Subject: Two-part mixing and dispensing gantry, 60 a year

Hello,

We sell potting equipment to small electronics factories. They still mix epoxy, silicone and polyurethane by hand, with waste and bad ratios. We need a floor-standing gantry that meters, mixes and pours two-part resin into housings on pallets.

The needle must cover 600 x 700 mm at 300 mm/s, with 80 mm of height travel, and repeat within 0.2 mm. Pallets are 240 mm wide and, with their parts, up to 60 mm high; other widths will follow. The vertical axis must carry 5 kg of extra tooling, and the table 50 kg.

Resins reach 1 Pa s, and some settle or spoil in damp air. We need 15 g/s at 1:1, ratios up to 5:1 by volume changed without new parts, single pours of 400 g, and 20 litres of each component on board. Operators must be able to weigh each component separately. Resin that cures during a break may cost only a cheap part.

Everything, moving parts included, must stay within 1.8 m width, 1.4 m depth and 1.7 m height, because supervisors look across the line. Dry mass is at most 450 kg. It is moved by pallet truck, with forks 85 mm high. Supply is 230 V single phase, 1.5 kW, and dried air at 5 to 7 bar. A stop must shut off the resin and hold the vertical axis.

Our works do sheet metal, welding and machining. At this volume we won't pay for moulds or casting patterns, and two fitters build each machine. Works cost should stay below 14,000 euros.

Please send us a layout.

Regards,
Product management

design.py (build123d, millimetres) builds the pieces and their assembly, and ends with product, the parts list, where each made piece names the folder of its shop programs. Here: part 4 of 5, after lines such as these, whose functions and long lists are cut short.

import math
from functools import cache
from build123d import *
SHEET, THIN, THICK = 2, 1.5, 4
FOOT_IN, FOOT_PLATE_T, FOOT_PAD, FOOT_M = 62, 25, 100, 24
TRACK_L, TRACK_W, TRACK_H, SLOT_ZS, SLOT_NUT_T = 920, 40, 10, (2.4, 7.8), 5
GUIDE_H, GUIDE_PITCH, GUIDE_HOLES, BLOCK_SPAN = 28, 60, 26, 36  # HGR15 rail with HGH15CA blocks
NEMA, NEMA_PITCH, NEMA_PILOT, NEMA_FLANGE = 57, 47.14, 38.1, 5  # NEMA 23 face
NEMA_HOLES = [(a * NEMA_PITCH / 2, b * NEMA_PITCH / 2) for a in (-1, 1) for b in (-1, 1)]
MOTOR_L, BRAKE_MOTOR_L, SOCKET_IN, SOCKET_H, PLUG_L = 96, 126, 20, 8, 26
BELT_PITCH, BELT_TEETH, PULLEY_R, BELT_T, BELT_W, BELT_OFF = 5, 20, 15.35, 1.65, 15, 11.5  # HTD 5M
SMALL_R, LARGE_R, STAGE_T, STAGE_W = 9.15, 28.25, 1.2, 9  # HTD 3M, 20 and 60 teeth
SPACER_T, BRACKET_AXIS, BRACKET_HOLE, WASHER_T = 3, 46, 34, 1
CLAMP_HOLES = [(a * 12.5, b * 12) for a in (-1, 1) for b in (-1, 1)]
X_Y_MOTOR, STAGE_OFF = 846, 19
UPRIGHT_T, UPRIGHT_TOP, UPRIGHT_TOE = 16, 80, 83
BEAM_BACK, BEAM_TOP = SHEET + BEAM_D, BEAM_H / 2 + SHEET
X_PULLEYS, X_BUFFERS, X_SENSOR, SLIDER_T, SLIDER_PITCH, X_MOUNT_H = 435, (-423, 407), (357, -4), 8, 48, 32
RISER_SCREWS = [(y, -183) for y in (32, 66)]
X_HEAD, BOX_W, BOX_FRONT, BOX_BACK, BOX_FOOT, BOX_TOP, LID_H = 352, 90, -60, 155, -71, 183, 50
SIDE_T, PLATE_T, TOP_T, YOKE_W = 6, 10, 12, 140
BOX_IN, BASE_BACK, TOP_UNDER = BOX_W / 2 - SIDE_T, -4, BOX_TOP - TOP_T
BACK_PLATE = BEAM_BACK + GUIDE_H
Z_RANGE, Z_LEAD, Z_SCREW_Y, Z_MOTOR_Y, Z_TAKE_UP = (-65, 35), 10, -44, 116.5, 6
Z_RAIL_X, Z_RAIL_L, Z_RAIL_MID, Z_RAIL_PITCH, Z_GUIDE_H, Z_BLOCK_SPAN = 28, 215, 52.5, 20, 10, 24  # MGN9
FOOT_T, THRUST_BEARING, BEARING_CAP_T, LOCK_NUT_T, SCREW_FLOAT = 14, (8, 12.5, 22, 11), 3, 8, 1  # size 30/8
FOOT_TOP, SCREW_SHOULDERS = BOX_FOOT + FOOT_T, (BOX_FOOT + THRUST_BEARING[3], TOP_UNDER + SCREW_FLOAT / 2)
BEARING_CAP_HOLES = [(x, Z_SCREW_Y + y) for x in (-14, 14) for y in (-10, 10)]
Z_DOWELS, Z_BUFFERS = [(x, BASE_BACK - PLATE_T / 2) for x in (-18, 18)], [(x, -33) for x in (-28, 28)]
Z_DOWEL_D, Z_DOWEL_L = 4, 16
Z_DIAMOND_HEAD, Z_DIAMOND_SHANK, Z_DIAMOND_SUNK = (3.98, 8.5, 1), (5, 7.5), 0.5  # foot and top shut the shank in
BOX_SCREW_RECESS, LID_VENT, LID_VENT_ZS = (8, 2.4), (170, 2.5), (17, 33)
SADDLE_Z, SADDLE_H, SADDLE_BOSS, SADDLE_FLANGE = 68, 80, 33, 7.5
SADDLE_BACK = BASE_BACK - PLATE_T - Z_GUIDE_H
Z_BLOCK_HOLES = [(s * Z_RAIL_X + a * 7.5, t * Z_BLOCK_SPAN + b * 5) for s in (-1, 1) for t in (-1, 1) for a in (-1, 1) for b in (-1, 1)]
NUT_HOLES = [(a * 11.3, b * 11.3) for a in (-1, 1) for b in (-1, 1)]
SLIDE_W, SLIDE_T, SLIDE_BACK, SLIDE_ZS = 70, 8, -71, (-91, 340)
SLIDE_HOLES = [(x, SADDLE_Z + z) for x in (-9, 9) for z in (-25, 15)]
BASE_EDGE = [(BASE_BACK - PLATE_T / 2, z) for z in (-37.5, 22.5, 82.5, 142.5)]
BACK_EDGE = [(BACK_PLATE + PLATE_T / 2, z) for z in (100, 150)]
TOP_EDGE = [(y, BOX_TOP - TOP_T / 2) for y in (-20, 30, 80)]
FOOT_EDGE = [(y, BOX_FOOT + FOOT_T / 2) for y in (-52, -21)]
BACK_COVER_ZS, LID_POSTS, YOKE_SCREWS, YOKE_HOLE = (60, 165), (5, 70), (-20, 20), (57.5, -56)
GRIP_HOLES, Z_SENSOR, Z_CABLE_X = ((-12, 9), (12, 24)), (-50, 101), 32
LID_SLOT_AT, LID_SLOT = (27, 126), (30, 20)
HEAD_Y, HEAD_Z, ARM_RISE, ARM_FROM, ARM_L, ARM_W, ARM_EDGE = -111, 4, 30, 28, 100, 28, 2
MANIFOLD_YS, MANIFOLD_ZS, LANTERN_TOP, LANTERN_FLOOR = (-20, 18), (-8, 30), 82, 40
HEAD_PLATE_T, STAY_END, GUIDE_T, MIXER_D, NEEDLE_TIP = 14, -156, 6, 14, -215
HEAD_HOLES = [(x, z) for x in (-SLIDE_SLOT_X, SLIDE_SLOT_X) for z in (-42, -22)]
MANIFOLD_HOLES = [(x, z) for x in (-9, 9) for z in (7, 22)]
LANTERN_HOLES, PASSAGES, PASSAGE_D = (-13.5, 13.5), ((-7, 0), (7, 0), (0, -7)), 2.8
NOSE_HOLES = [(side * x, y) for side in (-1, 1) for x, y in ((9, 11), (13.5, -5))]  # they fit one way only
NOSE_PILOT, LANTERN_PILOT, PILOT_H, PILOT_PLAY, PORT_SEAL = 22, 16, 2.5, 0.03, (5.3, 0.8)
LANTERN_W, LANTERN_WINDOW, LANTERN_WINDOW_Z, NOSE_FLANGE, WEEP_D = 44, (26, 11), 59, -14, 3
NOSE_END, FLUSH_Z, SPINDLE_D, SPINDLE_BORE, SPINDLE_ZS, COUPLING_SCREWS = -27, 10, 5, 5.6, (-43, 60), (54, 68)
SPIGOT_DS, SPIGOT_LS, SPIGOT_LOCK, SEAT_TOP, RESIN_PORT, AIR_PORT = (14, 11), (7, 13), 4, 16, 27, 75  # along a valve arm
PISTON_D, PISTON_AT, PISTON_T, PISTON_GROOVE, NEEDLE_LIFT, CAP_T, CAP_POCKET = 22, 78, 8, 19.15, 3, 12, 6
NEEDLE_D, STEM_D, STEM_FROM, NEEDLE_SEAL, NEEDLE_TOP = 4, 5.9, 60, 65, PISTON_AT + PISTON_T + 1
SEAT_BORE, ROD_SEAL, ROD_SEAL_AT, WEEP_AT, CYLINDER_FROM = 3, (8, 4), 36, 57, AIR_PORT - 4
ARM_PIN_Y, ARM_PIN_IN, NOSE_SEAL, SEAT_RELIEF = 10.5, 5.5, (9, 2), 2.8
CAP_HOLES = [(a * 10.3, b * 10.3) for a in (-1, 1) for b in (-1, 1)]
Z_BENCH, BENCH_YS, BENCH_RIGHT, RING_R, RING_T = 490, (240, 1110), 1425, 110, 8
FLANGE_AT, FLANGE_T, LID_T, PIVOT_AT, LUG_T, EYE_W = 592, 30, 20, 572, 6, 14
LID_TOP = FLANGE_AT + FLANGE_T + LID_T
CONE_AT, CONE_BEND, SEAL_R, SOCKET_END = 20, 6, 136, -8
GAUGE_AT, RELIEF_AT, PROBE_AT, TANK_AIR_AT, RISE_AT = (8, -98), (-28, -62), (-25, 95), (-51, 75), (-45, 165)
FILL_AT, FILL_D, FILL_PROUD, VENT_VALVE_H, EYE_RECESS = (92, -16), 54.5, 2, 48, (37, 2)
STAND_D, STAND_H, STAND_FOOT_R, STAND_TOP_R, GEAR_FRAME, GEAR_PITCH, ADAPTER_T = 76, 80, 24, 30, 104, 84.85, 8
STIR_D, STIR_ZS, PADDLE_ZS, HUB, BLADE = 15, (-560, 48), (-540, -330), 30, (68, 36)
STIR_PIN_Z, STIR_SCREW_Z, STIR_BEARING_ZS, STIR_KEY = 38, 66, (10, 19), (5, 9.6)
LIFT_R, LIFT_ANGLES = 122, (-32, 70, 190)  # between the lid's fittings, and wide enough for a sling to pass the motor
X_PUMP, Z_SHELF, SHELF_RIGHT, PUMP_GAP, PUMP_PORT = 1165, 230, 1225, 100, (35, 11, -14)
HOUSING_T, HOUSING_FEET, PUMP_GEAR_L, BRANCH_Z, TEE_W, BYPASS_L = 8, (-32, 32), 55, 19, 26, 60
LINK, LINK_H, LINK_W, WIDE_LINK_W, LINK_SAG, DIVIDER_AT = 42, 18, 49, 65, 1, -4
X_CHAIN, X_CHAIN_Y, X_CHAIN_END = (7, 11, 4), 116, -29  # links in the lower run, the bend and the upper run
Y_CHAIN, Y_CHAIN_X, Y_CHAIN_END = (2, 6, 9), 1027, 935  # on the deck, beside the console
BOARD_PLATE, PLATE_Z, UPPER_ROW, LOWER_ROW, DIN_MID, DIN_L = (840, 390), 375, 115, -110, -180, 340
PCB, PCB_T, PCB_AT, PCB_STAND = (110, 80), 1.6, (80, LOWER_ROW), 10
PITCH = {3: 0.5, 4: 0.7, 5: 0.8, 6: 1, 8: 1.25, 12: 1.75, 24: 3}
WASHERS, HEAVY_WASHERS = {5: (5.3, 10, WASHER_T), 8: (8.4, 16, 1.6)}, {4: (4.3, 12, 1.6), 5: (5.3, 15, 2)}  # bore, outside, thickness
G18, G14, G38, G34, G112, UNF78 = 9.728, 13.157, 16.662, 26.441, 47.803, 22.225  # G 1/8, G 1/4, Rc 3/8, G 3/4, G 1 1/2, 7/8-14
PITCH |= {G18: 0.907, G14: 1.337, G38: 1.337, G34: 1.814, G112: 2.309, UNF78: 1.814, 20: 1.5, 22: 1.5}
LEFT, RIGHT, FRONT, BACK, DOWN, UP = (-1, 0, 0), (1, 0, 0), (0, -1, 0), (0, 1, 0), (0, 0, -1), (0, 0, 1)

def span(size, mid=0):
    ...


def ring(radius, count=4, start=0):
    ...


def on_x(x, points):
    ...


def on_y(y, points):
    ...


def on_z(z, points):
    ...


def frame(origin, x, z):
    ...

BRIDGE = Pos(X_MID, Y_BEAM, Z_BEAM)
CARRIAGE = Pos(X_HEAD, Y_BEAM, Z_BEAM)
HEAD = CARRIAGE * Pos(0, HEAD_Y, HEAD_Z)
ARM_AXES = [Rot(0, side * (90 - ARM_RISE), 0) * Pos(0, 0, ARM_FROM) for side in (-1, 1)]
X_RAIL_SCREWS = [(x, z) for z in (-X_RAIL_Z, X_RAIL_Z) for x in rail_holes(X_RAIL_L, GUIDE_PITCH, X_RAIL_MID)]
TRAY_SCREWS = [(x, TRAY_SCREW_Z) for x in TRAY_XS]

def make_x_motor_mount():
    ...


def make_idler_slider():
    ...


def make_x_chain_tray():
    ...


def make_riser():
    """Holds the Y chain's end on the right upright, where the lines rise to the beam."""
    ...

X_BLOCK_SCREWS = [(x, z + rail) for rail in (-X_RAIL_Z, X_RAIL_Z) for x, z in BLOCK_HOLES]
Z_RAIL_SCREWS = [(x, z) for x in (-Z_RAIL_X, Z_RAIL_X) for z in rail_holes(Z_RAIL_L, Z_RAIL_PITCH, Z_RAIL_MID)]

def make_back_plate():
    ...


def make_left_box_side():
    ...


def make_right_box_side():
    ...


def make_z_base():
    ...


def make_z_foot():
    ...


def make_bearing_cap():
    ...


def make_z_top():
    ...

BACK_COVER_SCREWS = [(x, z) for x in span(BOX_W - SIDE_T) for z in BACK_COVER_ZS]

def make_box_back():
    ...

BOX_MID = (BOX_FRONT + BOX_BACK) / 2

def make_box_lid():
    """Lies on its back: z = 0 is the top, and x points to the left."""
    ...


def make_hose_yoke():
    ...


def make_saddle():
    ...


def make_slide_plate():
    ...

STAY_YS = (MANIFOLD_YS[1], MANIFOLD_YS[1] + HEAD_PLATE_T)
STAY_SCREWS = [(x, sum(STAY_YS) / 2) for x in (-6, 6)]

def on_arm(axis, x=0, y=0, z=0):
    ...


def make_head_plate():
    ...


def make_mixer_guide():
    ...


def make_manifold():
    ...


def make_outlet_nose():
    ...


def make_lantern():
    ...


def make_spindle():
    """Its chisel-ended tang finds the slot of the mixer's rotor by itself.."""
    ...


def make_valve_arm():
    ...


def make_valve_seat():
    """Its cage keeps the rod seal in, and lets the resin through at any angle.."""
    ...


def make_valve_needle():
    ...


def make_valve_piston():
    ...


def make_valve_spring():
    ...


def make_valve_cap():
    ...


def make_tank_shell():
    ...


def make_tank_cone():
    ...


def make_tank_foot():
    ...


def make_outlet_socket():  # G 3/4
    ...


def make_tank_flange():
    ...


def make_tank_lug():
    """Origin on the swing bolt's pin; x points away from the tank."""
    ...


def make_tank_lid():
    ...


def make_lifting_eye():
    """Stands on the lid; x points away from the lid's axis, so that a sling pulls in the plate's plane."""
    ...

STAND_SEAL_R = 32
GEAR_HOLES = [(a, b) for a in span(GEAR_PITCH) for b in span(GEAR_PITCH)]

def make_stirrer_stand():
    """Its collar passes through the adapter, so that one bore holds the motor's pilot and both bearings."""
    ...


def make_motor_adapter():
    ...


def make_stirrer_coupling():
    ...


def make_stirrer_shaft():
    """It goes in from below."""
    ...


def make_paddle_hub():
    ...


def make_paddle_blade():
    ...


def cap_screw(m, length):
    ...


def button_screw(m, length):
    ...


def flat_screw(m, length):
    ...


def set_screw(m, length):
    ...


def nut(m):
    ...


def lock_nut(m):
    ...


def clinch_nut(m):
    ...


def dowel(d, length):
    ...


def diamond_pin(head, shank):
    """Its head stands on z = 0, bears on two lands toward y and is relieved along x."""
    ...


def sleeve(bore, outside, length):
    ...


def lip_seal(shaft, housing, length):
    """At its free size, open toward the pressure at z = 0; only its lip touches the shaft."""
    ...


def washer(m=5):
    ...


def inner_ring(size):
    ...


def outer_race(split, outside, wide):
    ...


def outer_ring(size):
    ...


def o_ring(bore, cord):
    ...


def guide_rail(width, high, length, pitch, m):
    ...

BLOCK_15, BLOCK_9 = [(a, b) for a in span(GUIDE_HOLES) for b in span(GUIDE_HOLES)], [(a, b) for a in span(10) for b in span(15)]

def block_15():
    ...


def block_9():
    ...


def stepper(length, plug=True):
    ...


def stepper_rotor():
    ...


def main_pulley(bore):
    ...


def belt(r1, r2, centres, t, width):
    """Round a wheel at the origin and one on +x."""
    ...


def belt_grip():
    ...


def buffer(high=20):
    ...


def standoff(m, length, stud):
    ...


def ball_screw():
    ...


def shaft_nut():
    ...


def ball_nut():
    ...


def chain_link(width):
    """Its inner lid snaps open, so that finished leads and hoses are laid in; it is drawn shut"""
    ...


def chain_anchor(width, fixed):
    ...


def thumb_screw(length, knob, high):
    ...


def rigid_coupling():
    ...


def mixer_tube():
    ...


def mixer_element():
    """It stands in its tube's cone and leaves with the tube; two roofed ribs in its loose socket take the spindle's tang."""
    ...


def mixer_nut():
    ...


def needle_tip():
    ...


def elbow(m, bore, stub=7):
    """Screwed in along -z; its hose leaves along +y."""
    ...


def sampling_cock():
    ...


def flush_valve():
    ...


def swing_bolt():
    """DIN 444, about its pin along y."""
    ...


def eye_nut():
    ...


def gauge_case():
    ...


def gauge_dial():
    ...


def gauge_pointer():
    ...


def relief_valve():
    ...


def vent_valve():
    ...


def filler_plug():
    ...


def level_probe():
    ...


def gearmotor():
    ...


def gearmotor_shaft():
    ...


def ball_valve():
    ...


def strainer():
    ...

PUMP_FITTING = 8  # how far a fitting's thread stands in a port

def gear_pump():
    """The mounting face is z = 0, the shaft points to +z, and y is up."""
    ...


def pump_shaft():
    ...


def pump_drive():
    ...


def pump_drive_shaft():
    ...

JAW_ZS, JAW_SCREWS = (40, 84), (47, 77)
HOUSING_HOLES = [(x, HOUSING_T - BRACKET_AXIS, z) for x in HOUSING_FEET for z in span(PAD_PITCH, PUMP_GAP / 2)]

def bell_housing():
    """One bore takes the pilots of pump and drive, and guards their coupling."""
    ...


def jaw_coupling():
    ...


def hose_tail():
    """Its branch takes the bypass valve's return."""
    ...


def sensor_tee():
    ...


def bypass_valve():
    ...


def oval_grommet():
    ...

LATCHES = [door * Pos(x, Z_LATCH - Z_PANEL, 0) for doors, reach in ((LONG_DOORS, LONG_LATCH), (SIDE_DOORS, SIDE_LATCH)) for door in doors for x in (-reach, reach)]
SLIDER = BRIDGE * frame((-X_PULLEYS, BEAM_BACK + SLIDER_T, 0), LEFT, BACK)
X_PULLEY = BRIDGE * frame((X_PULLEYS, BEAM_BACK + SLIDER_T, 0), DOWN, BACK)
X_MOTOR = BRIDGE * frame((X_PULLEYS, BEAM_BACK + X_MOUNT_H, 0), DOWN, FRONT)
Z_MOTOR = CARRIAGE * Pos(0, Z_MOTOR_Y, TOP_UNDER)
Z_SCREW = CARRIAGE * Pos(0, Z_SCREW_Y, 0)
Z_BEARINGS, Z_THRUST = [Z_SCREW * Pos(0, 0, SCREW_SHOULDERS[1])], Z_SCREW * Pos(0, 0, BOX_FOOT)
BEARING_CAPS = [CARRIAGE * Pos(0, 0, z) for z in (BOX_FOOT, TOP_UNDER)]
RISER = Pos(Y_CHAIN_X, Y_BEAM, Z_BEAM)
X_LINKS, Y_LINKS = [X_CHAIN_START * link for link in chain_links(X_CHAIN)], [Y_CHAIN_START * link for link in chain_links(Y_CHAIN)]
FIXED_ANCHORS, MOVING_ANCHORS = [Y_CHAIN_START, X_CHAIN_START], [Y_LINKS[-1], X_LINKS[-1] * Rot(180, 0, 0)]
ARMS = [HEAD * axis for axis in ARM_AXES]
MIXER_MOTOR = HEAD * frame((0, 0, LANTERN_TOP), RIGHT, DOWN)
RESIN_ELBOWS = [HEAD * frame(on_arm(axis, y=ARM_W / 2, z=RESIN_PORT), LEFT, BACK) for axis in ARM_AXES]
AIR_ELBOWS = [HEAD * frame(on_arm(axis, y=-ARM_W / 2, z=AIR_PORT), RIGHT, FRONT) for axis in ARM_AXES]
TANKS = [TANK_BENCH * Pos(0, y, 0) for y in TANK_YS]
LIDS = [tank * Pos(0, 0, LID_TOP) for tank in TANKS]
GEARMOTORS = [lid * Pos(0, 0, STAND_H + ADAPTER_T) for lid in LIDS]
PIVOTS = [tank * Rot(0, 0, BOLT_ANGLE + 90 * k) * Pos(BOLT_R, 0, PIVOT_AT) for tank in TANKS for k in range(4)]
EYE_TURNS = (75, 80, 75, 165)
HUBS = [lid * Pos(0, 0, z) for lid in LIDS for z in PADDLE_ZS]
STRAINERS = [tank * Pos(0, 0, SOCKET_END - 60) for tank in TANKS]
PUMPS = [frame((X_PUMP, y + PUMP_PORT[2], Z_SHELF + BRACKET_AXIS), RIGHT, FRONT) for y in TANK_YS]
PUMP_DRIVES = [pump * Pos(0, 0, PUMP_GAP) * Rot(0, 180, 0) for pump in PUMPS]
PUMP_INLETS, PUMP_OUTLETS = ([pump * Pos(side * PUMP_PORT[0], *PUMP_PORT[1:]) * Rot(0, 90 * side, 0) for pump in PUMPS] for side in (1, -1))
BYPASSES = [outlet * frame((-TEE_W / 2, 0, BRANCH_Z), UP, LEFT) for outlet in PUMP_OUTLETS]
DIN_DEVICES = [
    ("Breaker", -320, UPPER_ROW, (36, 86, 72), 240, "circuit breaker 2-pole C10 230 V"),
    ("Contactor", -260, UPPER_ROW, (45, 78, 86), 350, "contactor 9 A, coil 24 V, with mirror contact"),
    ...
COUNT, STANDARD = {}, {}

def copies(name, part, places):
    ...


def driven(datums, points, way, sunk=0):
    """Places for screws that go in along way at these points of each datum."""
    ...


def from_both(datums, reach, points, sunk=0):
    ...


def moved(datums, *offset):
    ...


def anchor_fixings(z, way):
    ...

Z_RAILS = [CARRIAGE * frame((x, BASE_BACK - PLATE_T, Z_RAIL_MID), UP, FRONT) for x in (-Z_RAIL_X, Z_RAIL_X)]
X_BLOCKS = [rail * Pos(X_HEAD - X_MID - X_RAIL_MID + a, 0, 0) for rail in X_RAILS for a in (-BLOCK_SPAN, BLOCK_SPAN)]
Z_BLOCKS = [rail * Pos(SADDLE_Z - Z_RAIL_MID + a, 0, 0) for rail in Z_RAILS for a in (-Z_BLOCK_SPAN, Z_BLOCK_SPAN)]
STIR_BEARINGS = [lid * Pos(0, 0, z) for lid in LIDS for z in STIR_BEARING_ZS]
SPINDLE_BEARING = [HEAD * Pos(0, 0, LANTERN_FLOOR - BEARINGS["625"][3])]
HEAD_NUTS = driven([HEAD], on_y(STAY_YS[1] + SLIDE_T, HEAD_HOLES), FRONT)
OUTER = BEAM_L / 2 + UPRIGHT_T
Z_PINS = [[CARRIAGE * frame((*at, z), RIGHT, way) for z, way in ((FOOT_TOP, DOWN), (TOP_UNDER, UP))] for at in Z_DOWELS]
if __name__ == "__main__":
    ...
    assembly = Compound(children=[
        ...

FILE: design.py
        *copies("X rail screw", cap_screw(4, 16), driven([BRIDGE], on_y(BEAM_BACK + 15, X_RAIL_SCREWS), FRONT, 5.3)),  # X rail screw
        *copies("X block", block_15(), X_BLOCKS),  # X block
        BRIDGE * frame((X_PULLEYS, BEAM_BACK + X_MOUNT_H, 0), RIGHT, BACK) * make_x_motor_mount(),  # X motor mount-1
        X_PULLEY * main_pulley(8),  # X pulley-1
        *copies("X motor screw", cap_screw(5, 45), driven([X_MOTOR], on_z(-NEMA_FLANGE, NEMA_HOLES), UP)),  # X motor screw
        SLIDER * make_idler_slider(),  # Idler slider-1
        *copies("Slider screw", cap_screw(5, 16), driven([SLIDER], [(0, y, 0) for y in span(SLIDER_PITCH)], DOWN, -WASHER_T)),  # Slider screw
        *copies("Slider washer", washer(), driven([SLIDER], [(0, y, 0) for y in span(SLIDER_PITCH)], DOWN)),  # Slider washer
        *copies("X idler axle", cap_screw(8, 30), moved([SLIDER], 0, 0, 2 * BELT_OFF)),  # X idler axle
        frame((SLIDER * Pos(0, 0, BELT_OFF)).position, RIGHT, BACK) * belt(PULLEY_R, PULLEY_R, 2 * X_PULLEYS, BELT_T, BELT_W),  # X belt-1
        *copies("Tray standoff", standoff(5, UPRIGHT_TOP - BEAM_BACK, 8), driven([BRIDGE], on_y(BEAM_BACK, TRAY_SCREWS), FRONT)),  # Tray standoff
        BRIDGE * make_x_chain_tray(),  # X chain tray-1
        *copies("Tray screw", button_screw(5, 8), driven([BRIDGE], on_y(UPRIGHT_TOP + SHEET, TRAY_SCREWS), FRONT) + driven([BRIDGE], on_x(OUTER + SHEET, RISER_SCREWS), LEFT)),  # Tray screw
        RISER * make_riser(),  # Riser-1
        FIXED_ANCHORS[0] * chain_anchor(WIDE_LINK_W, True),  # Wide fixed anchor-1
        MOVING_ANCHORS[0] * chain_anchor(WIDE_LINK_W, False),  # Wide moving anchor-1
        FIXED_ANCHORS[1] * chain_anchor(LINK_W, True),  # Fixed anchor-1
        MOVING_ANCHORS[1] * chain_anchor(LINK_W, False),  # Moving anchor-1
        *copies("Anchor screw", button_screw(4, 6), anchor_fixings(2 - LINK_H / 2, DOWN)),  # Anchor screw
        *copies("Anchor nut", clinch_nut(4), anchor_fixings(-SHEET - LINK_H / 2, UP)),  # Anchor nut
        *copies("Wide chain link", chain_link(WIDE_LINK_W), Y_LINKS[:-1]),  # Wide chain link
        *copies("Chain link", chain_link(LINK_W), X_LINKS[:-1]),  # Chain link

        CARRIAGE * make_back_plate(),  # Back plate-1
        CARRIAGE * belt_grip(),  # Belt grip-1
        *copies("Back plate screw", cap_screw(4, 10), driven([CARRIAGE], on_y(BACK_PLATE + PLATE_T, X_BLOCK_SCREWS + list(GRIP_HOLES)), FRONT, 4.4)),  # Back plate screw
        CARRIAGE * make_left_box_side(),  # Left box side-1
        CARRIAGE * make_right_box_side(),  # Right box side-1
        CARRIAGE * make_z_base(),  # Z base-1
        CARRIAGE * make_z_foot(),  # Z foot-1
        CARRIAGE * make_z_top(),  # Z top-1
        *copies("Box screw", button_screw(4, 10), [screw for points in (BASE_EDGE + TOP_EDGE + FOOT_EDGE, BACK_EDGE) for screw in from_both([CARRIAGE], BOX_W / 2, points, BOX_SCREW_RECESS[1])]),  # Box screw
        *copies("Z rail", guide_rail(9, 6.5, Z_RAIL_L, Z_RAIL_PITCH, 3), Z_RAILS),  # Z rail
        *copies("Z rail screw", cap_screw(3, 10), driven([CARRIAGE], on_y(BASE_BACK - PLATE_T - 6.5, Z_RAIL_SCREWS), BACK, 3.5)),  # Z rail screw
        *copies("Z block", block_9(), Z_BLOCKS),  # Z block
        Z_SCREW * ball_screw(),  # Ball screw-1
        Z_SCREW * Pos(0, 0, SADDLE_Z + SADDLE_H / 2) * ball_nut(),  # Ball nut-1
        *copies("Ball nut screw", cap_screw(4, 16), driven([Z_SCREW], on_z(SADDLE_Z + SADDLE_H / 2 + 8, NUT_HOLES), DOWN)),  # Ball nut screw
        *copies("Screw bearing outer", outer_ring("608"), Z_BEARINGS),  # Screw bearing outer
        *copies("Screw bearing inner", inner_ring("608"), Z_BEARINGS),  # Screw bearing inner
        Z_THRUST * outer_race(*THRUST_BEARING[1:]),  # Thrust bearing outer-1
        Z_THRUST * sleeve(*THRUST_BEARING[:2], THRUST_BEARING[3]),  # Thrust bearing inner-1
        Z_THRUST * shaft_nut(),  # Shaft nut-1
        *copies("Bearing cap", make_bearing_cap(), BEARING_CAPS),  # Bearing cap
        *copies("Bearing cap screw", button_screw(4, 12), driven(BEARING_CAPS, on_z(-BEARING_CAP_T, BEARING_CAP_HOLES), UP)),  # Bearing cap screw
        *copies("Z dowel", dowel(Z_DOWEL_D, Z_DOWEL_L), moved(Z_PINS[0], 0, 0, -Z_DOWEL_L / 2)),  # Z dowel
        *copies("Z diamond pin", diamond_pin(Z_DIAMOND_HEAD, Z_DIAMOND_SHANK), moved(Z_PINS[1], 0, 0, -Z_DIAMOND_SUNK)),  # Z diamond pin
        *copies("Short buffer", buffer(15), driven([CARRIAGE], on_z(FOOT_TOP, Z_BUFFERS), DOWN)),  # Short buffer
        Z_MOTOR * stepper(BRAKE_MOTOR_L),  # Z motor-1
        Z_MOTOR * stepper_rotor(),  # Z rotor-1
        *copies("Z motor screw", cap_screw(5, 25), driven([Z_MOTOR], on_z(TOP_T + WASHER_T, NEMA_HOLES), DOWN)),  # Z motor screw
        *copies("Z motor washer", washer(), driven([Z_MOTOR], on_z(TOP_T, NEMA_HOLES), DOWN)),  # Z motor washer
        *copies("Z motor nut", lock_nut(5), driven([Z_MOTOR], on_z(-NEMA_FLANGE, NEMA_HOLES), UP)),  # Z motor nut
        Z_SCREW * Pos(0, 0, TOP_UNDER + STAGE_OFF) * Rot(0, 0, 90) * belt(SMALL_R, SMALL_R, Z_MOTOR_Y - Z_SCREW_Y, STAGE_T, STAGE_W),  # Z belt-1
        CARRIAGE * make_box_back(),  # Box back-1
        *copies("Box back screw", button_screw(3, 8), driven([CARRIAGE], on_y(BOX_BACK + THIN, BACK_COVER_SCREWS), FRONT)),  # Box back screw
        *copies("Lid standoff", standoff(4, LID_H - SHEET, 8), [CARRIAGE * Pos(0, y, BOX_TOP) for y in LID_POSTS]),  # Lid standoff
        CARRIAGE * Pos(0, BOX_MID, BOX_TOP + LID_H) * Rot(0, 180, 0) * make_box_lid(),  # Box lid-1
        CARRIAGE * Pos(*LID_SLOT_AT, BOX_TOP + LID_H) * oval_grommet(),  # Lid grommet-1
        CARRIAGE * Pos(0, 0, BOX_TOP) * make_hose_yoke(),  # Hose yoke-1
        *copies("Lid screw", button_screw(4, 8), driven([CARRIAGE], [(0, y, BOX_TOP + LID_H) for y in LID_POSTS], DOWN)),  # Lid screw
        *copies("Yoke screw", cap_screw(4, 10), driven([CARRIAGE], [(x, YOKE_HOLE[1] - 12, BOX_TOP + LID_H / 2) for x in YOKE_SCREWS], BACK, 4.4)),  # Yoke screw
        *copies("Yoke nut", nut(4), driven([CARRIAGE], [(x, BOX_FRONT + SHEET, BOX_TOP + LID_H / 2) for x in YOKE_SCREWS], FRONT)),  # Yoke nut

        CARRIAGE * make_saddle(),  # Saddle-1
        *copies("Z block screw", cap_screw(3, 10), driven([CARRIAGE], [(x, SADDLE_BACK - SADDLE_FLANGE, SADDLE_Z + z) for x, z in Z_BLOCK_HOLES], BACK)),  # Z block screw
        CARRIAGE * make_slide_plate(),  # Slide plate-1
        *copies("Slide screw", flat_screw(5, 16), driven([CARRIAGE], on_y(SLIDE_BACK - SLIDE_T, SLIDE_HOLES), BACK)),  # Slide screw
        HEAD * make_head_plate(),  # Head plate-1
        *copies("Head screw", cap_screw(5, 25), driven([HEAD], on_y(STAY_YS[0], HEAD_HOLES), BACK, 5.4)),  # Head screw
        *copies("Head washer", sleeve(*HEAVY_WASHERS[5]), HEAD_NUTS),  # Head washer
        *copies("Head nut", lock_nut(5), moved(HEAD_NUTS, 0, 0, HEAVY_WASHERS[5][2])),  # Head nut
        HEAD * make_manifold(),  # Manifold-1
        *copies("Manifold screw", cap_screw(4, 16), driven([HEAD], on_y(STAY_YS[1], MANIFOLD_HOLES), FRONT, 4.4)),  # Manifold screw
        *copies("Port seal", o_ring(3, 1), [HEAD * Pos(*at, MANIFOLD_ZS[0] + PILOT_H - PORT_SEAL[1] / 2) for at in PASSAGES]),  # Port seal
        HEAD * make_outlet_nose(),  # Outlet nose-1
        HEAD * Pos(0, 0, NOSE_END) * lip_seal(SPINDLE_D, *NOSE_SEAL),  # Nose seal-1
        *copies("Nose screw", cap_screw(3, 12), driven([HEAD], on_z(NOSE_FLANGE, NOSE_HOLES), UP)),  # Nose screw
        HEAD * make_lantern(),  # Lantern-1
        *copies("Lantern screw", cap_screw(4, 16), driven([HEAD], [(0, y, LANTERN_FLOOR) for y in LANTERN_HOLES], DOWN)),  # Lantern screw
        *copies("Spindle bearing outer", outer_ring("625"), SPINDLE_BEARING),  # Spindle bearing outer
        *copies("Spindle bearing inner", inner_ring("625"), SPINDLE_BEARING),  # Spindle bearing inner
        HEAD * make_spindle(),  # Spindle-1
        HEAD * rigid_coupling(),  # Spindle coupling-1
        *copies("Coupling screw", set_screw(4, 5), driven([HEAD], [(4.5 + d / 2, 0, z) for d, z in zip((SPINDLE_D, 8), COUPLING_SCREWS)], LEFT)),  # Coupling screw
        MIXER_MOTOR * Rot(0, 0, 90) * stepper(MOTOR_L, plug=False),  # Mixer motor-1
        MIXER_MOTOR * stepper_rotor(),  # Mixer rotor-1
        *copies("Mixer motor screw", cap_screw(5, 12), driven([MIXER_MOTOR], on_z(-NEMA_FLANGE, NEMA_HOLES), UP)),  # Mixer motor screw
        HEAD * mixer_element(),  # Mixer element-1
        HEAD * mixer_tube(),  # Mixer tube-1
        HEAD * mixer_nut(),  # Mixer nut-1
        HEAD * needle_tip(),  # Dispensing needle-1
        HEAD * Pos(0, 0, STAY_END) * make_mixer_guide(),  # Mixer guide-1
        *copies("Guide screw", button_screw(4, 12), driven([HEAD], on_z(STAY_END - GUIDE_T, STAY_SCREWS), UP)),  # Guide screw
        HEAD * frame((0, MANIFOLD_YS[0], FLUSH_Z), RIGHT, FRONT) * flush_valve(),  # Flush valve-1
        *copies("Valve arm", make_valve_arm(), ARMS),  # Valve arm
        *copies("Valve seat", make_valve_seat(), ARMS),  # Valve seat
        *copies("Seat seal", o_ring(8.5, 1.5), moved(ARMS, 0, 0, 3 - SPIGOT_LS[1])),  # Seat seal
        *copies("Arm seal", o_ring(9.5, 1.5), moved(ARMS, 0, 0, 1.6)),  # Arm seal
        *copies("Arm pin", dowel(3, 10), moved(ARMS, 0, ARM_PIN_Y, ARM_PIN_IN - 10.5)),  # Arm pin
        *copies("Seat screw", set_screw(4, 12), driven(ARMS, [(0, -18, -SPIGOT_LOCK)], BACK)),  # Seat screw
        *copies("Rod seal", lip_seal(NEEDLE_D, *ROD_SEAL), moved(ARMS, 0, 0, ROD_SEAL_AT)),  # Rod seal
        *copies("Valve needle", make_valve_needle(), ARMS),  # Valve needle
        *copies("Needle seal", o_ring(4, 1.2), moved(ARMS, 0, 0, NEEDLE_SEAL)),  # Needle seal
        *copies("Valve piston", make_valve_piston(), moved(ARMS, 0, 0, PISTON_AT)),  # Valve piston
        *copies("Piston seal", o_ring(19.1, 1.6), moved(ARMS, 0, 0, PISTON_AT + PISTON_T / 2)),  # Piston seal
        *copies("Valve spring", make_valve_spring(), moved(ARMS, 0, 0, PISTON_AT + PISTON_T)),  # Valve spring
        *copies("Valve cap", make_valve_cap(), moved(ARMS, 0, 0, ARM_L)),  # Valve cap
        *copies("Cap screw", button_screw(3, 20), driven(ARMS, on_z(ARM_L + CAP_T, CAP_HOLES), DOWN)),  # Cap screw
        *copies("Stroke screw", thumb_screw(30, 16, 8), moved(ARMS, 0, 0, NEEDLE_TOP + NEEDLE_LIFT + 30)),  # Stroke screw
        *copies("Stroke nut", nut(5), moved(ARMS, 0, 0, ARM_L + CAP_T)),  # Stroke nut
        *copies("Resin elbow", elbow(G18, 6), RESIN_ELBOWS),  # Resin elbow
        *copies("Air elbow", elbow(5, 2.5, 3.5), AIR_ELBOWS),  # Air elbow
        *copies("Sampling cock", sampling_cock(), [HEAD * frame(on_arm(axis, y=-ARM_W / 2, z=RESIN_PORT), RIGHT, FRONT) for axis in ARM_AXES]),  # Sampling cock

        *copies("Tank shell", make_tank_shell(), TANKS),  # Tank shell
        *copies("Tank cone", make_tank_cone(), moved(TANKS, 0, 0, CONE_AT)),  # Tank cone
        *copies("Outlet socket", make_outlet_socket(), TANKS),  # Outlet socket
        *copies("Tank foot", make_tank_foot(), TANKS),  # Tank foot
        *copies("Tank flange", make_tank_flange(), moved(LIDS, 0, 0, -LID_T)),  # Tank flange
        *copies("Tank lug", make_tank_lug(), [pivot * Pos(0, y, 0) for pivot in PIVOTS for y in span(EYE_W + LUG_T + 0.4)]),  # Tank lug
        *copies("Tank screw", cap_screw(8, 12), driven(TANKS, on_z(-THICK, ring(RING_R, start=45)), UP)),  # Tank screw
        *copies("Lid seal", o_ring(2 * SEAL_R - 4, 4), moved(LIDS, 0, 0, -LID_T - 1.6)),  # Lid seal
        *copies("Tank lid", make_tank_lid(), LIDS),  # Tank lid
        *copies("Lifting eye", make_lifting_eye(), [lid * Rot(0, 0, turn) * Pos(LIFT_R, 0, 0) for lid in LIDS for turn in LIFT_ANGLES]),  # Lifting eye
        *copies("Swing bolt", swing_bolt(), PIVOTS),  # Swing bolt
        *copies("Pivot screw", cap_screw(12, 45), driven(PIVOTS, [(0, -EYE_W / 2 - LUG_T - 0.2, 0)], BACK)),  # Pivot screw
        *copies("Pivot nut", lock_nut(12), driven(PIVOTS, [(0, EYE_W / 2 + LUG_T + 0.2, 0)], FRONT)),  # Pivot nut
        *copies("Eye nut", eye_nut(), [pivot * Pos(0, 0, LID_TOP - EYE_RECESS[1] - PIVOT_AT) * Rot(0, 0, turn) for pivot, turn in zip(PIVOTS, EYE_TURNS * 2)]),  # Eye nut
        *copies("Gauge", gauge_case(), moved(LIDS, *GAUGE_AT, 0)),  # Gauge
        *copies("Gauge dial", gauge_dial(), moved(LIDS, *GAUGE_AT, 0)),  # Gauge dial
        *copies("Gauge pointer", gauge_pointer(), moved(LIDS, *GAUGE_AT, 0)),  # Gauge pointer
        *copies("Relief valve", relief_valve(), moved(LIDS, *RELIEF_AT, 0)),  # Relief valve
        *copies("Level probe", level_probe(), moved(LIDS, *PROBE_AT, 0)),  # Level probe
        *copies("Filler socket", sleeve(G112, FILL_D, LID_T + FILL_PROUD), moved(LIDS, *FILL_AT, -LID_T)),  # Filler socket
        *copies("Filler plug", filler_plug(), moved(LIDS, *FILL_AT, FILL_PROUD)),  # Filler plug
        *copies("Vent valve", vent_valve(), moved(LIDS, *TANK_AIR_AT, 0)),  # Vent valve
        *copies("Tank air elbow", elbow(G14, 6, 10), moved(LIDS, *TANK_AIR_AT, VENT_VALVE_H)),  # Tank air elbow
        *copies("Stirrer stand", make_stirrer_stand(), LIDS),  # Stirrer stand
        *copies("Stand seal", o_ring(2 * STAND_SEAL_R - 2.5, 2.5), moved(LIDS, 0, 0, 1)),  # Stand seal
        *copies("Lip seal", lip_seal(STIR_D, 26, 7), LIDS),  # Lip seal
        *copies("Stand screw", cap_screw(5, 30), driven(LIDS, on_z(-LID_T, ring(STAND_FOOT_R)), UP)),  # Stand screw
        *copies("Stirrer bearing outer", outer_ring("6002"), STIR_BEARINGS),  # Stirrer bearing outer
        *copies("Stirrer bearing inner", inner_ring("6002"), STIR_BEARINGS),  # Stirrer bearing inner
        *copies("Stirrer shaft", make_stirrer_shaft(), LIDS),  # Stirrer shaft
        *copies("Stirrer coupling", make_stirrer_coupling(), LIDS),  # Stirrer coupling
        *copies("Stirrer set screw", set_screw(5, 6), driven(LIDS, [(-STIR_D / 2 - 6, 0, STIR_SCREW_Z)], RIGHT)),  # Stirrer set screw
        *copies("Paddle hub", make_paddle_hub(), HUBS),  # Paddle hub
        *copies("Paddle blade", make_paddle_blade(), [hub * Rot(0, 0, turn) * Pos(HUB / 2, 0, 0) * Rot(45, 0, 0) for hub in HUBS for turn in (0, 180)]),  # Paddle blade
        *copies("Stirrer pin", dowel(5, 28), driven(moved(LIDS, 0, 0, STIR_PIN_Z) + HUBS, [(0, 14, 0)], BACK)),  # Stirrer pin
        *copies("Motor adapter", make_motor_adapter(), moved(LIDS, 0, 0, STAND_H)),  # Motor adapter
        *copies("Adapter screw", flat_screw(5, 16), driven(GEARMOTORS, on_z(0, ring(STAND_TOP_R, start=45)), DOWN)),  # Adapter screw
        *copies("Gearmotor", gearmotor(), GEARMOTORS),  # Gearmotor
        *copies("Gearmotor shaft", gearmotor_shaft(), GEARMOTORS),  # Gearmotor shaft
        *copies("Gearmotor screw", button_screw(6, 20), driven(GEARMOTORS, on_z(-ADAPTER_T, GEAR_HOLES), UP)),  # Gearmotor screw
        *copies("Ball valve", ball_valve(), moved(TANKS, 0, 0, SOCKET_END)),  # Ball valve
        *copies("Strainer", strainer(), STRAINERS),  # Strainer

        *copies("Bell housing", bell_housing(), PUMPS),  # Bell housing
        *copies("Housing screw", cap_screw(6, 16), driven(PUMPS, HOUSING_HOLES, FRONT)),  # Housing screw
        *copies("Gear pump", gear_pump(), PUMPS),  # Gear pump
        *copies("Pump shaft", pump_shaft(), PUMPS),  # Pump shaft
        *copies("Pump drive", pump_drive(), PUMP_DRIVES),  # Pump drive
        *copies("Pump drive shaft", pump_drive_shaft(), PUMP_DRIVES),  # Pump drive shaft
        *copies("Pump screw", cap_screw(5, 16), driven(PUMPS + PUMP_DRIVES, on_z(HOUSING_T, NEMA_HOLES), DOWN)),  # Pump screw
        *copies("Jaw coupling", jaw_coupling(), PUMPS),  # Jaw coupling
        *copies("Jaw screw", set_screw(5, 6), driven(PUMPS, [(0, 13.5, z) for z in JAW_SCREWS], FRONT)),  # Jaw screw
        *copies("Hose tail", hose_tail(), PUMP_INLETS),  # Hose tail

        *copies("Pressure sensor", sensor_tee(), PUMP_OUTLETS),  # Pressure sensor
        *copies("Bypass valve", bypass_valve(), BYPASSES),  # Bypass valve
    ])


# ---------------------------------------------------------------- pieces

S235, DC01, ZINCED, C45 = "mild steel S235", "steel DC01", "galvanised steel DX51D", "steel C45"
SS304, SS303, AL, AL_SECTION = "stainless steel 304", "stainless steel 303", "aluminium 6061-T6", "aluminium 6063-T6"
RED, BRIGHT_RED, WHITE, PALE = "#9c1a17 paint", "#c8161c paint", "#f0f0f0 paint", "#dcdcdc paint"
GREY, DARK, BLACK = "#9a9a9a paint", "#3a3a3c paint", "#161616 paint"

# Material, finish, pieces
MADE = [
    (S235, RED, "Foot plate, Post, Long rail, Side rail, Bearer, Cross tube, Bench stay, Stanchion, Pad, Table post, Panel pin, Tank bench, Pump shelf"),
    (DC01, RED, "Keeper, Floor, Partition, Side filler, Service panel, Console side, Console skin, Deck"),
    (DC01, BRIGHT_RED, "Beam cover, Cover angle"),
    (DC01, WHITE, "Long panel, Side panel"),
    (DC01, PALE, "X chain tray, Riser, Box back, Box lid"),
    (ZINCED, "zinc steel", "Electrical plate, Electrical cover, Home flag, Z flag"),
    (S235, "zinc steel", "Motor bracket, Idler slider, Jack block, Bearing cap"),
    (C45, "blackened steel", "Cross shaft"),
    (AL, PALE, "Table, End strip, Side strip, Left upright, Right upright, Left box side, Right box side, Hose yoke"),
    (AL_SECTION, PALE, "Track, Fixture rail"),
    (AL_SECTION, "aluminium", "Beam"),
    (AL, "aluminium", "Y bed, Bearing block, Idler block, Idler, Y carriage, X motor mount, Back plate, Z base, Z foot, Z top, Saddle, Valve cap, Lantern, Mixer guide"),
    (AL, GREY, "Slide plate, Head plate"),
    (AL, DARK, "Manifold"),
    (AL, BLACK, "Rail clamp, Stirrer stand"),
    (AL, BRIGHT_RED, "Valve arm, Motor adapter"),
    (SS303, "stainless steel", "Idler spacer, Outlet nose, Spindle, Valve seat, Valve needle, Stirrer coupling"),
    (SS304, "stainless steel", "Drip tray, Tray end, Valve spring, Tank shell, Tank cone, Outlet socket, Tank foot, Tank flange, Tank lug, Tank lid, Lifting eye, Stirrer shaft, Paddle hub, Paddle blade"),
    ("acetal (POM)", "white plastic", "Valve piston"),
    ("FR4", "green plastic", "Interface board")]


def threads(points, way, m, length, male=False, pitch=None):
    return [{"male": male, "d": m, "pitch": pitch or PITCH[m], "from": list(p), "to": list(Vector(p) + Vector(way) * length)} for p in points]


def stud(m, length, z=0):
    return threads([(0, 0, z)], UP if length > 0 else DOWN, m, abs(length), male=True)


def bore(m, length, z=0):
    return threads([(0, 0, z)], UP if length > 0 else DOWN, m, abs(length))


def bought(what, material, finish, grams, *tapping):
    listed = [thread for part in tapping for thread in part]
    return {"bought": what, "material": material, "finish": finish, "grams": grams} | ({"threads": listed} if listed else {})


STEEL, ALLOY, BRASS, STAINLESS = ("steel", "steel"), ("aluminium", "aluminium"), ("brass", "nickel"), (SS304, "stainless steel")
NYLON, BAND, EPDM = ("PA6", "black plastic"), ("rubber", "black rubber"), ("rubber EPDM", "black rubber")
AXIS_MOTOR = "closed-loop stepper motor NEMA 23, 2 N m, 48 V 4 A, with encoder"
BRAKE_MOTOR = "closed-loop stepper motor NEMA 23, 2 N m, 48 V 4 A, with encoder and 24 V power-off brake"
MIXER_STEPPER = "stepper motor NEMA 23, 1.2 N m, 48 V 3 A"
PUMP_MOTOR = "closed-loop stepper motor NEMA 23, 2 N m, 48 V 4 A, with encoder and 5:1 planetary gearbox"
STIR_MOTOR = "induction motor 230 V 120 W with 30:1 gearbox and thermal cut-out"
PUMP, BALL_SCREW, E_STOP = "gear metering pump 3.6 cc, Rc 3/8", "ball screw 1210 with flanged nut", "emergency stop switch 22 mm, two NC contacts 24 V"
GUIDE_15, GUIDE_9, GAUGE = "linear guide HGR15", "linear guide MGN9", "pressure gauge 80 mm, 0 to 6 bar, G 1/4"
CHAIN, WIDE_CHAIN = (f"snap-open cable chain 14 x {width - 8} with divider" for width in (LINK_W, WIDE_LINK_W))
LATCH, THRUST = "flush slam latch 72 x 40, 6 mm throw", "double-row angular contact ball bearing 30/8, 8 x 22 x 11"

BOUGHT = {
    "Levelling foot": bought("levelling foot M24, 100 mm pad", "steel", DARK, 1150, stud(FOOT_M, 102, 46)),
    "Latch": bought(LATCH, "PA6", "#8c8c8c plastic", 42),
    "Latch bolt": bought(LATCH, "PA6", "#8c8c8c plastic", 3),
    "Touch screen": bought("touch screen 10 inch, 24 V 10 W", "ABS V0", "black plastic", 1100),
    "Stop collar": bought("emergency stop collar 75 mm", "PC", "#f0c419 plastic", 7),
    "Stop switch": bought(E_STOP, *NYLON, 45, stud(22, -16)),
    "Stop mushroom": bought(E_STOP, "PA6", "#d01818 plastic", 20),
    "Reset button": bought("push button 22 mm, 24 V, yellow", "PA6", "#f0c419 plastic", 35, stud(22, -14)),
    "Start button": bought("push button 22 mm, 24 V, green", "PA6", "#1f9d3a plastic", 35, stud(22, -14)),
    "Button nut": bought("ring nut M22 x 1.5", *NYLON, 2, bore(22, 5)),
    "Isolator": bought("rotary isolator switch 230 V 20 A, 2-pole", "PA6 V0", "#d01818 plastic", 70, stud(22, 16)),
    "Mains gland": bought("cable gland M20 x 1.5 with strain relief", *NYLON, 11, stud(20, 14)),
    "Air inlet": bought("bulkhead push-in fitting M20 x 1.5 for 8 mm tube", *BRASS, 70, stud(20, 14)),
    "Gland nut": bought("lock nut M20 x 1.5", *BRASS, 11, bore(20, 5)),
    "Fan": bought("fan 120 mm, 24 V 4 W", "PBT-GF30", "black plastic", 180),
    "Fan guard": bought("wire finger guard for a 120 mm fan", "steel", "chrome", 35),
    "Large grommet": bought("snap grommet 60", *NYLON, 6),
    "Bench grommet": bought("snap grommet 60 for 4 mm plate", *NYLON, 7),
    "Lid grommet": bought("oval snap grommet 30 x 20", *NYLON, 1),
    "Deck grommet": bought("rectangular snap grommet 60 x 40", *NYLON, 3),
    "Left brush": bought("self-adhesive brush strip, 20 mm bristles", *NYLON, 30) | {"flexible": True},
    "Right brush": bought("self-adhesive brush strip, 20 mm bristles", *NYLON, 30) | {"flexible": True},
    "Earth tab": bought("weld-on earth tab 6.3 x 0.8", *STEEL, 0.7),
    "Grommet": bought("snap grommet 25", *NYLON, 2),
    "Filter regulator": bought("air filter regulator G 1/4 with shut-off", *ALLOY, 320),
    "Tank regulator": bought("relieving air regulator G 1/4, 0 to 2 bar", *ALLOY, 190),
    "Solenoid valve": bought("solenoid valve 3/2, 24 V 3 W", *ALLOY, 130),
    "DIN rail": bought("DIN rail 35 x 7.5", "steel", "zinc steel", 119),
    "Wire duct": bought("slotted wire duct 60 x 60", "PVC", "grey plastic", 260),
    "Earth washer": bought("serrated lock washer DIN 6798 M5", "steel", "zinc steel", 0.3),
    "Earth lug": bought("earth ring lug M5", "copper", "tin", 2),
    "Stepper drive": bought("stepper drive 48 V 5.6 A, with enable input, alarm and brake outputs", "aluminium", BLACK, 290),
    **{name: bought(what, "PC V0", "light grey plastic", grams) for name, _, _, _, grams, what in DIN_DEVICES},
    "Board standoff": bought("hexagon standoff M3 x 10", *BRASS, 2.5, stud(3, -5), bore(3, -8, PCB_STAND)),
    "Lid standoff": bought("hexagon standoff M4 x 48", *BRASS, 17, stud(4, -8), bore(4, -8, LID_H - SHEET)),
    "Tray standoff": bought("hexagon standoff M5 x 42", *BRASS, 20, stud(5, -8), bore(5, -8, UPRIGHT_TOP - BEAM_BACK)),
    "Slot nut": bought("slot nut M5", *STEEL, 6, bore(5, -SLOT_NUT_T)),
    "Belt clamp washer": bought("heavy washer DIN 7349 M4", "steel", "zinc steel", 1.2),
    "Head washer": bought("heavy washer DIN 7349 M5", "steel", "zinc steel", 2.4),
    "Thumb screw": bought("knurled thumb screw M5 x 45", "steel", BLACK, 28, stud(5, -45)),
    "Stroke screw": bought("knurled thumb screw M5 x 30", *STAINLESS, 15, stud(5, -30)),
    "Y rail": bought(GUIDE_15, *STEEL, 1360),
    "X rail": bought(GUIDE_15, *STEEL, 1175),
    **{name: bought(GUIDE_15, *STEEL, 180, threads(on_z(GUIDE_H, BLOCK_15), DOWN, 4, 5.5)) for name in ("Y block", "X block")},
    "Z rail": bought(GUIDE_9, *STEEL, 74),
    "Z block": bought(GUIDE_9, *STEEL, 18, threads(on_z(Z_GUIDE_H, BLOCK_9), DOWN, 3, 3)),
    "Buffer": bought("buffer 16 x 20, rubber on a steel core, M5 stud", *BAND, 10, stud(5, -8)),
    "Short buffer": bought("buffer 16 x 15, rubber on a steel core, M5 stud", *BAND, 8, stud(5, -8)),
    "Y pulley": bought("timing pulley HTD 5M, 20 teeth, bore 12", *ALLOY, 33, threads([(PULLEY_R, 0, BELT_OFF)], LEFT, 4, PULLEY_R - 6)),
    "X pulley": bought("timing pulley HTD 5M, 20 teeth, bore 8", *ALLOY, 36, threads([(PULLEY_R, 0, BELT_OFF)], LEFT, 4, PULLEY_R - 4)),
    "Large pulley": bought("timing pulley HTD 3M, 60 teeth, bore 12", *ALLOY, 88, threads([(14, 0, 16)], LEFT, 5, 8)),
    "Small pulley": bought("timing pulley HTD 3M, 20 teeth, bore 8", *ALLOY, 11, threads([(9, 0, 16)], LEFT, 4, 5)),
    # The two long belts are cut from the roll, with both ends in the clamp; they are drawn closed
    "Y belt": bought("timing belt HTD 5M-15, 2180 long, steel cords", *BAND, 90),
    "X belt": bought("timing belt HTD 5M-15, 1840 long, steel cords", *BAND, 76),
    "Y stage belt": bought("timing belt HTD 3M-9, 354 long", *BAND, 6),
    "Z belt": bought("timing belt HTD 3M-9, 381 long", *BAND, 6),
    "Belt clamp": bought("belt clamping plate HTD 5M-15", *ALLOY, 25, threads(on_z(0, CLAMP_HOLES), DOWN, 4, 8)),
    "Belt grip": bought("belt clamping block HTD 5M-15", *ALLOY, 55, threads(on_y(BACK_PLATE, GRIP_HOLES), FRONT, 4, 10)),
    "Axis motor": bought(AXIS_MOTOR, "steel", BLACK, 1000),
    "Axis rotor": bought(AXIS_MOTOR, *STEEL, 320),
    "Z motor": bought(BRAKE_MOTOR, "steel", BLACK, 1450),
    "Z rotor": bought(BRAKE_MOTOR, *STEEL, 320),
    "Mixer motor": bought(MIXER_STEPPER, "steel", DARK, 800),
    "Mixer rotor": bought(MIXER_STEPPER, *STEEL, 300),
    "Ball screw": bought(BALL_SCREW, *STEEL, 215, threads([(0, 0, BOX_FOOT + 1)], DOWN, 8, LOCK_NUT_T + 2, male=True, pitch=1)),
    "Shaft nut": bought("self-locking bearing nut M8 x 1", *STEEL, 5, threads([(0, 0, 0)], DOWN, 8, LOCK_NUT_T, pitch=1)),
    "Thrust bearing outer": bought(THRUST, *STEEL, 14),
    "Thrust bearing inner": bought(THRUST, *STEEL, 6),
    "Ball nut": bought(BALL_SCREW, *STEEL, 115),
    "Home sensor": bought("slot photo sensor 24 V 30 mA", "PBT-GF30", "black plastic", 3),
    "Chain link": bought(CHAIN + ", link", *NYLON, 12),
    "Fixed anchor": bought(CHAIN + ", fixed end bracket", *NYLON, 6),
    "Moving anchor": bought(CHAIN + ", moving end bracket", *NYLON, 6),
    "Wide chain link": bought(WIDE_CHAIN + ", link", *NYLON, 15),
    "Wide fixed anchor": bought(WIDE_CHAIN + ", fixed end bracket", *NYLON, 7),
    "Wide moving anchor": bought(WIDE_CHAIN + ", moving end bracket", *NYLON, 7),
    "Spindle coupling": bought("rigid shaft coupling 5 to 8", *ALLOY, 13, threads(on_x(8.5, [(0, COUPLING_SCREWS[0])]), LEFT, 4, 6), threads(on_x(8.5, [(0, COUPLING_SCREWS[1])]), LEFT, 4, 4.5)),
    "Mixer element": bought("dynamic mixer, rotor", "PP", "white plastic", 2),
    "Mixer tube": bought("dynamic mixer, tube with bell inlet, 20 bar", "PP", "#2f7d62 plastic", 8),
    "Mixer nut": bought("mixer retaining nut 7/8-14", "aluminium", DARK, 16, bore(UNF78, -13, -18)),
    "Dispensing needle": bought("dispensing needle 10 gauge with Luer-lock hub", "PP", "#3a3a3c plastic", 1),
    "Flush valve": bought("flushing valve G 1/8, non-return, for a solvent syringe", "aluminium", DARK, 85, stud(G18, -7)),
    "Sampling cock": bought("sampling cock G 1/8", "aluminium", DARK, 60, stud(G18, -7)),
    "Resin elbow": bought("hose elbow G 1/8 for 10 x 8 hose", *STAINLESS, 18, stud(G18, -7)),
    "Air elbow": bought("push-in elbow M5 for 4 mm tube", *BRASS, 9, stud(5, -3.5)),
    "Tank air elbow": bought("push-in elbow G 1/4 for 6 mm tube", *BRASS, 30, stud(G14, -10)),
    "Swing bolt": bought("swing bolt DIN 444 M12 x 90", "steel", "#55555a paint", 110, stud(12, 50, 40)),
    "Eye nut": bought("eye nut M12", "steel", "#55555a paint", 85, bore(12, 14)),
    "Gauge": bought(GAUGE, SS304, "chrome", 300, stud(G14, -12)),
    "Gauge dial": bought(GAUGE, "aluminium", BLACK, 20),
    "Gauge pointer": bought(GAUGE, "aluminium", BRIGHT_RED, 0.2),
    "Relief valve": bought("safety relief valve G 1/4, 3 bar", *BRASS, 75, stud(G14, -12)),
    "Vent valve": bought("hand slide valve 3/2, G 1/4", *BRASS, 85, stud(G14, -10), bore(G14, -12, VENT_VALVE_H)),
    "Filler socket": bought("weld-in half socket G 1 1/2", *STAINLESS, 110, bore(G112, LID_T + FILL_PROUD)),
    "Filler plug": bought("screw plug DIN 908 G 1 1/2 with EPDM seal", *STAINLESS, 260, stud(G112, -16)),
    "Level probe": bought("level probe G 1/4, 500 long, 24 V", *STAINLESS, 200, stud(G14, -12)),
    "Nose seal": bought("rotary lip seal 5 x 9 x 2, EPDM with a PTFE-faced lip, 20 bar", *EPDM, 0.2),
    "Rod seal": bought("U-cup rod seal 4 x 8 x 4, EPDM, 100 bar", *EPDM, 0.2),
    "Lip seal": bought("pressure shaft seal 15 x 26 x 7, EPDM with a PTFE-faced lip, 10 bar", *EPDM, 4),
    "Diamond pin": bought("stepped diamond locating pin, hardened, head 5.97 x 9, shank 4 p6 x 10", *STEEL, 2.3),
    "Z diamond pin": bought("stepped diamond locating pin, hardened, head 3.98 x 8.5, shank 5 p6 x 7.5", *STEEL, 1.7),
    "Gearmotor": bought(STIR_MOTOR, "aluminium", BRIGHT_RED, 5200, threads(on_z(0, GEAR_HOLES), UP, 6, 14)),
    "Gearmotor shaft": bought(STIR_MOTOR, *STEEL, 450),
    "Ball valve": bought("ball valve G 3/4", *STAINLESS, 400, stud(G34, 13), bore(G34, 15, -60)),
    "Strainer": bought("angle strainer G 3/4 with screwed union for 16 x 12 hose", *STAINLESS, 450, stud(G34, 13)),
    "Gear pump": bought(PUMP, "stainless steel 420", "stainless steel", 2100, threads(on_z(0, NEMA_HOLES), DOWN, 5, 10),
                        *(threads([(side * PUMP_PORT[0], *PUMP_PORT[1:])], (-side, 0, 0), G38, 12) for side in (-1, 1))),
    "Pump shaft": bought(PUMP, "stainless steel 420", "stainless steel", 125),
    "Pump drive": bought(PUMP_MOTOR, "steel", BLACK, 2050, threads(on_z(0, NEMA_HOLES), DOWN, 5, 10)),
    "Pump drive shaft": bought(PUMP_MOTOR, *STEEL, 185),
    "Jaw coupling": bought("jaw coupling 30 x 44, bores 12 with keyway", *ALLOY, 62, threads([(0, 15, z) for z in JAW_SCREWS], FRONT, 5, 7.2)),
    "Bell housing": bought("pump bell housing with foot, NEMA 23 faces, 100 long", *ALLOY, 460),
    "Hose tail": bought("screwed hose union R 3/8 for 16 x 12 hose, with a branch for 10 x 8", *STAINLESS, 110, stud(G38, -PUMP_FITTING)),
    "Bypass valve": bought("in-line pressure relief valve G 1/4, set to 16 bar, for 10 x 8 hose", *STAINLESS, 130, stud(G14, -PUMP_FITTING)),
    "Pressure sensor": bought("pressure transmitter 0 to 25 bar, 24 V, 4 to 20 mA, on a cross R 3/8", *STAINLESS, 250, stud(G38, -PUMP_FITTING),
                              threads([(-TEE_W / 2, 0, BRANCH_Z)], RIGHT, G14, 10))}

PIECES = {name: {"folder": name.lower().replace(" ", "_"), "material": material, "finish": finish} for material, finish, names in MADE for name in names.split(", ")}
PIECES |= BOUGHT | {name: {"bought": standard} for name, standard in STANDARD.items()}
for name, planned in (("Foot plate", threads([(FOOT_IN, FOOT_IN, 0)], UP, FOOT_M, FOOT_PLATE_T)), ("Valve cap", bore(5, CAP_T - CAP_POCKET, CAP_POCKET)), ("Valve arm", bore(12, SEAT_TOP + 3)), ("Valve seat", stud(12, SEAT_TOP - SEAT_RELIEF, SEAT_RELIEF)), ("Valve piston", bore(4, PISTON_T)), ("Valve needle", stud(4, NEEDLE_TOP - PISTON_AT - 1.6, PISTON_AT + 1.6))):
    PIECES[name]["threads"] = planned
for name in (name for name, standard in STANDARD.items() if standard.startswith("ORING")):  # EPDM bears amine hardeners and ketones; the air's rings are greased
    PIECES[name]["material"] = "rubber NBR" if name in ("Needle seal", "Piston seal") else "rubber EPDM"
for name in STANDARD.keys() & {"Stand screw", "Stirrer pin"}:  # inside the tanks
    PIECES[name] |= dict(zip(("material", "finish"), STAINLESS))


def every(*names):
    return [f"{name}-{k + 1}" for name in names for k in range(COUNT.get(name, 1))]


def some(name, *numbers):
    return [f"{name}-{k}" for k in numbers]


def share(k, of, *names):
    """The k-th of so many equal shares of each name's copies."""
    return [copy for name in names for copy in every(name)[k * COUNT.get(name, 1) // of:(k + 1) * COUNT.get(name, 1) // of]]


# ---------------------------------------------------------------- joins


def joined(how, firsts, seconds):
    """Each of the first copies to its share of the second."""
    return [[copy, seconds[k * len(seconds) // len(firsts)], how] for k, copy in enumerate(firsts)]


def to_each(how, firsts, seconds):
    return [[a, b, how] for a in firsts for b in seconds]


SILLS, LINTELS = (some("Long rail", a, b) + some("Side rail", a, b) for a, b in ((1, 2), (3, 4)))
RAIL_POSTS = ((1, 2), (3, 4), (2, 3), (4, 1))
PANELS, PANEL_LATCHES = every("Long panel", "Side panel"), some("Latch", *range(1, len(LATCHES) + 1))
# Set screws, idler axles, the screws inside the tanks and those of carriage and head take threadlocker, and pipe threads take sealant;
# beds and table are shimmed level on the welded frame. None of this is drawn
JOINS = [
    *joined("weld", every("Foot plate"), every("Post")),
    *([rail, post, "weld"] for rails in (SILLS, LINTELS) for rail, posts in zip(rails, RAIL_POSTS) for post in some("Post", *posts)),
    *to_each("weld", some("Bearer", 1, 2, 5), SILLS[:2]),
    *to_each("weld", some("Bearer", 3, 4), LINTELS[:2]),
    *to_each("weld", every("Cross tube"), [LINTELS[3], "Bearer-3"]),
    *to_each("weld", every("Stanchion"), ["Cross tube-1", "Floor-1"]),
    *joined("weld", every("Pad"), some("Cross tube", 1, 2, 3, 1, 2, 3, 3) + 4 * ["Pump shelf-1"]),
    *joined("weld", every("Table post"), some("Cross tube", 1, 2, 3, 1, 2, 3)),
    *joined("weld", every("Panel pin"), SILLS),
    *joined("weld", every("Keeper"), LINTELS),
    *to_each("weld", ["Floor-1"], SILLS + some("Bearer", 1, 2, 5) + ["Partition-1", "Tank bench-1"]),
    *to_each("weld", ["Partition-1"], ["Bearer-4", "Tank bench-1", "Pump shelf-1"]),
    *to_each("weld", ["Pump shelf-1", "Bench stay-1"], ["Tank bench-1"]),
    *joined("weld", every("Earth tab"), PANELS + every("Keeper")[::2] + ["Stanchion-2"]),
    *joined("glue", ["Left brush-1", "Right brush-1"], ["Deck-1"]),
    ["Beam cover-1", "Beam-1", "glue"],  # on acrylic foam tape: its face has no screws
    *joined("press", every("Air unit nut"), ["Partition-1"]),
    *joined("press", every("Device nut", "Board nut"), ["Electrical plate-1"]),
    *joined("press", every("Anchor nut"), ["Deck-1", "X chain tray-1", "Riser-1", "Box lid-1"]),
    *to_each("weld", ["Side filler-1"], [SILLS[2], LINTELS[2]]),
    *to_each("weld", ["Service panel-1"], [SILLS[3], LINTELS[3]]),
    *to_each("weld", ["Console side-1"], LINTELS[:2]),
    *to_each("weld", ["Console side-2", "Console skin-1"], some("Post", 2, 3)),
    *to_each("weld", ["Console skin-1"], every("Console side")),
    *to_each("weld", ["Deck-1"], some("Post", 1, 4) + ["Console side-1"]),
    *joined("snap", PANEL_LATCHES, PANELS),
    *joined("snap", every("Latch bolt"), PANEL_LATCHES),
    ["Bench grommet-1", "Tank bench-1", "snap"],
    ["Lid grommet-1", "Box lid-1", "snap"],
    ["Deck grommet-1", "Deck-1", "snap"],
    *to_each("snap", ["Latch-9", "Touch screen-1", "Grommet-4", "Grommet-5"], ["Console skin-1"]),  # this latch is only a grip: it has no door
    *to_each("snap", ["Large grommet-1", *some("Grommet", 1, 2, 3)], ["Partition-1"]),
    *([f"{name}-1", "DIN rail-2" if y == UPPER_ROW else "DIN rail-1", "snap"] for name, _, y, *_ in DIN_DEVICES),
    *joined("weld", every("Tray end"), ["Drip tray-1"]),
    *joined("rests", every("Tray end"), ["Floor-1"]),
    # Ground shafts (j5) and dowels (m6) are drawn at their nominal size, without the few microns that hold them
    *joined("press", every("Shaft bearing outer"), every("Bearing block")),
    *joined("press", every("Shaft bearing inner"), ["Cross shaft-1"]),
    *joined("press", every("Idler bearing outer"), every("Idler")),
    ["Thrust bearing outer-1", "Z foot-1", "press"],
    *joined("press", every("Z dowel", "Z diamond pin"), ["Z base-1"]),
    *joined("press", every("Screw bearing inner", "Thrust bearing inner"), ["Ball screw-1"]),
    *(join for name in ("Dowel", "Diamond pin") for join in joined("press", every(name), ["Left upright-1", "Right upright-1"])),
    *joined("press", every("Arm pin"), every("Valve arm")),
    ["Nose seal-1", "Outlet nose-1", "press"],
    ["Spindle bearing outer-1", "Lantern-1", "press"],
    ["Spindle bearing inner-1", "Spindle-1", "press"],
    ["Dispensing needle-1", "Mixer tube-1", "press"],
    *(join for name in ("Tank cone", "Tank foot", "Tank flange", "Tank lug") for join in joined("weld", every(name), every("Tank shell"))),
    *joined("weld", every("Tank lug"), every("Tank flange")),
    *joined("weld", every("Outlet socket"), every("Tank cone")),
    *joined("weld", every("Filler socket"), every("Tank lid")),
    *joined("weld", every("Lifting eye"), every("Tank lid")),
    *joined("weld", every("Paddle blade"), every("Paddle hub")),
    *joined("press", every("Gauge dial"), every("Gauge")),  # the gauges come whole, with their movement and glass
    *joined("press", every("Gauge pointer"), every("Gauge dial")),
    *joined("press", every("Lip seal"), every("Stirrer stand")),
    *joined("press", every("Stirrer bearing outer"), every("Stirrer stand")),
    *joined("press", every("Stirrer bearing inner"), every("Stirrer shaft")),
    *joined("press", every("Stirrer pin"), some("Stirrer shaft", 1, 2, 1, 1, 2, 2))]


# ---------------------------------------------------------------- bodies, joints and drives

AB = list(enumerate("AB"))
Y_LINK_COPIES, X_LINK_COPIES = every("Wide chain link"), every("Chain link")
CHAINS = (("Y", Y_CHAIN, Y_LINKS, Y_LINK_COPIES, "frame", "bridge"), ("X", X_CHAIN, X_LINKS, X_LINK_COPIES, "bridge", "carriage"))
IDLER_NAMES = ("left idler", "right idler", "X idler")
STIRRER_PINS = [some("Stirrer pin", 1, 3, 4), some("Stirrer pin", 2, 5, 6)]

BODIES = {
    "frame": ["Post-1"],
    "bridge": every("Y block", "Y carriage", "Y block screw", "Belt clamp", "Belt clamp washer", "Belt clamp screw", "Left upright", "Right upright", "Upright screw", "Beam screw", "Dowel", "Diamond pin",
                    "Beam", "Beam cover", "Cover angle", "Cover screw", "X rail", "X rail screw", "X motor mount", "X motor screw", "Idler slider", "Slider screw", "Slider washer", "X idler axle", "X belt",
                    "Tray standoff", "X chain tray", "Tray screw", "Riser")
    + ["Axis motor-2", "Home sensor-2", "Home flag-1", "Fixed anchor-1", "Wide moving anchor-1", *some("Buffer", 5, 6), *some("Anchor screw", 3, 4, 5, 6), *some("Anchor nut", 3, 4, 5, 6)]
    + share(2, 3, "Idler bearing inner", "Idler spacer") + share(1, 3, "Sensor screw") + share(0, 3, "Flag screw"),
    "carriage": every("X block", "Back plate", "Belt grip", "Back plate screw", "Left box side", "Right box side", "Z base", "Z foot", "Z top", "Box screw", "Z rail", "Z rail screw",
                      "Screw bearing outer", "Thrust bearing outer", "Bearing cap", "Bearing cap screw", "Z dowel", "Z diamond pin", "Short buffer",
                      "Z motor", "Z motor screw", "Z motor washer", "Z motor nut", "Z belt", "Lid grommet", "Box back", "Box back screw", "Lid standoff", "Box lid", "Hose yoke", "Lid screw", "Yoke screw", "Yoke nut")
    + ["Home sensor-3", "Home flag-2", "Moving anchor-1", *some("Buffer", 7, 8), *some("Anchor screw", 7, 8), *some("Anchor nut", 7, 8)] + share(2, 3, "Sensor screw") + share(1, 3, "Flag screw"),
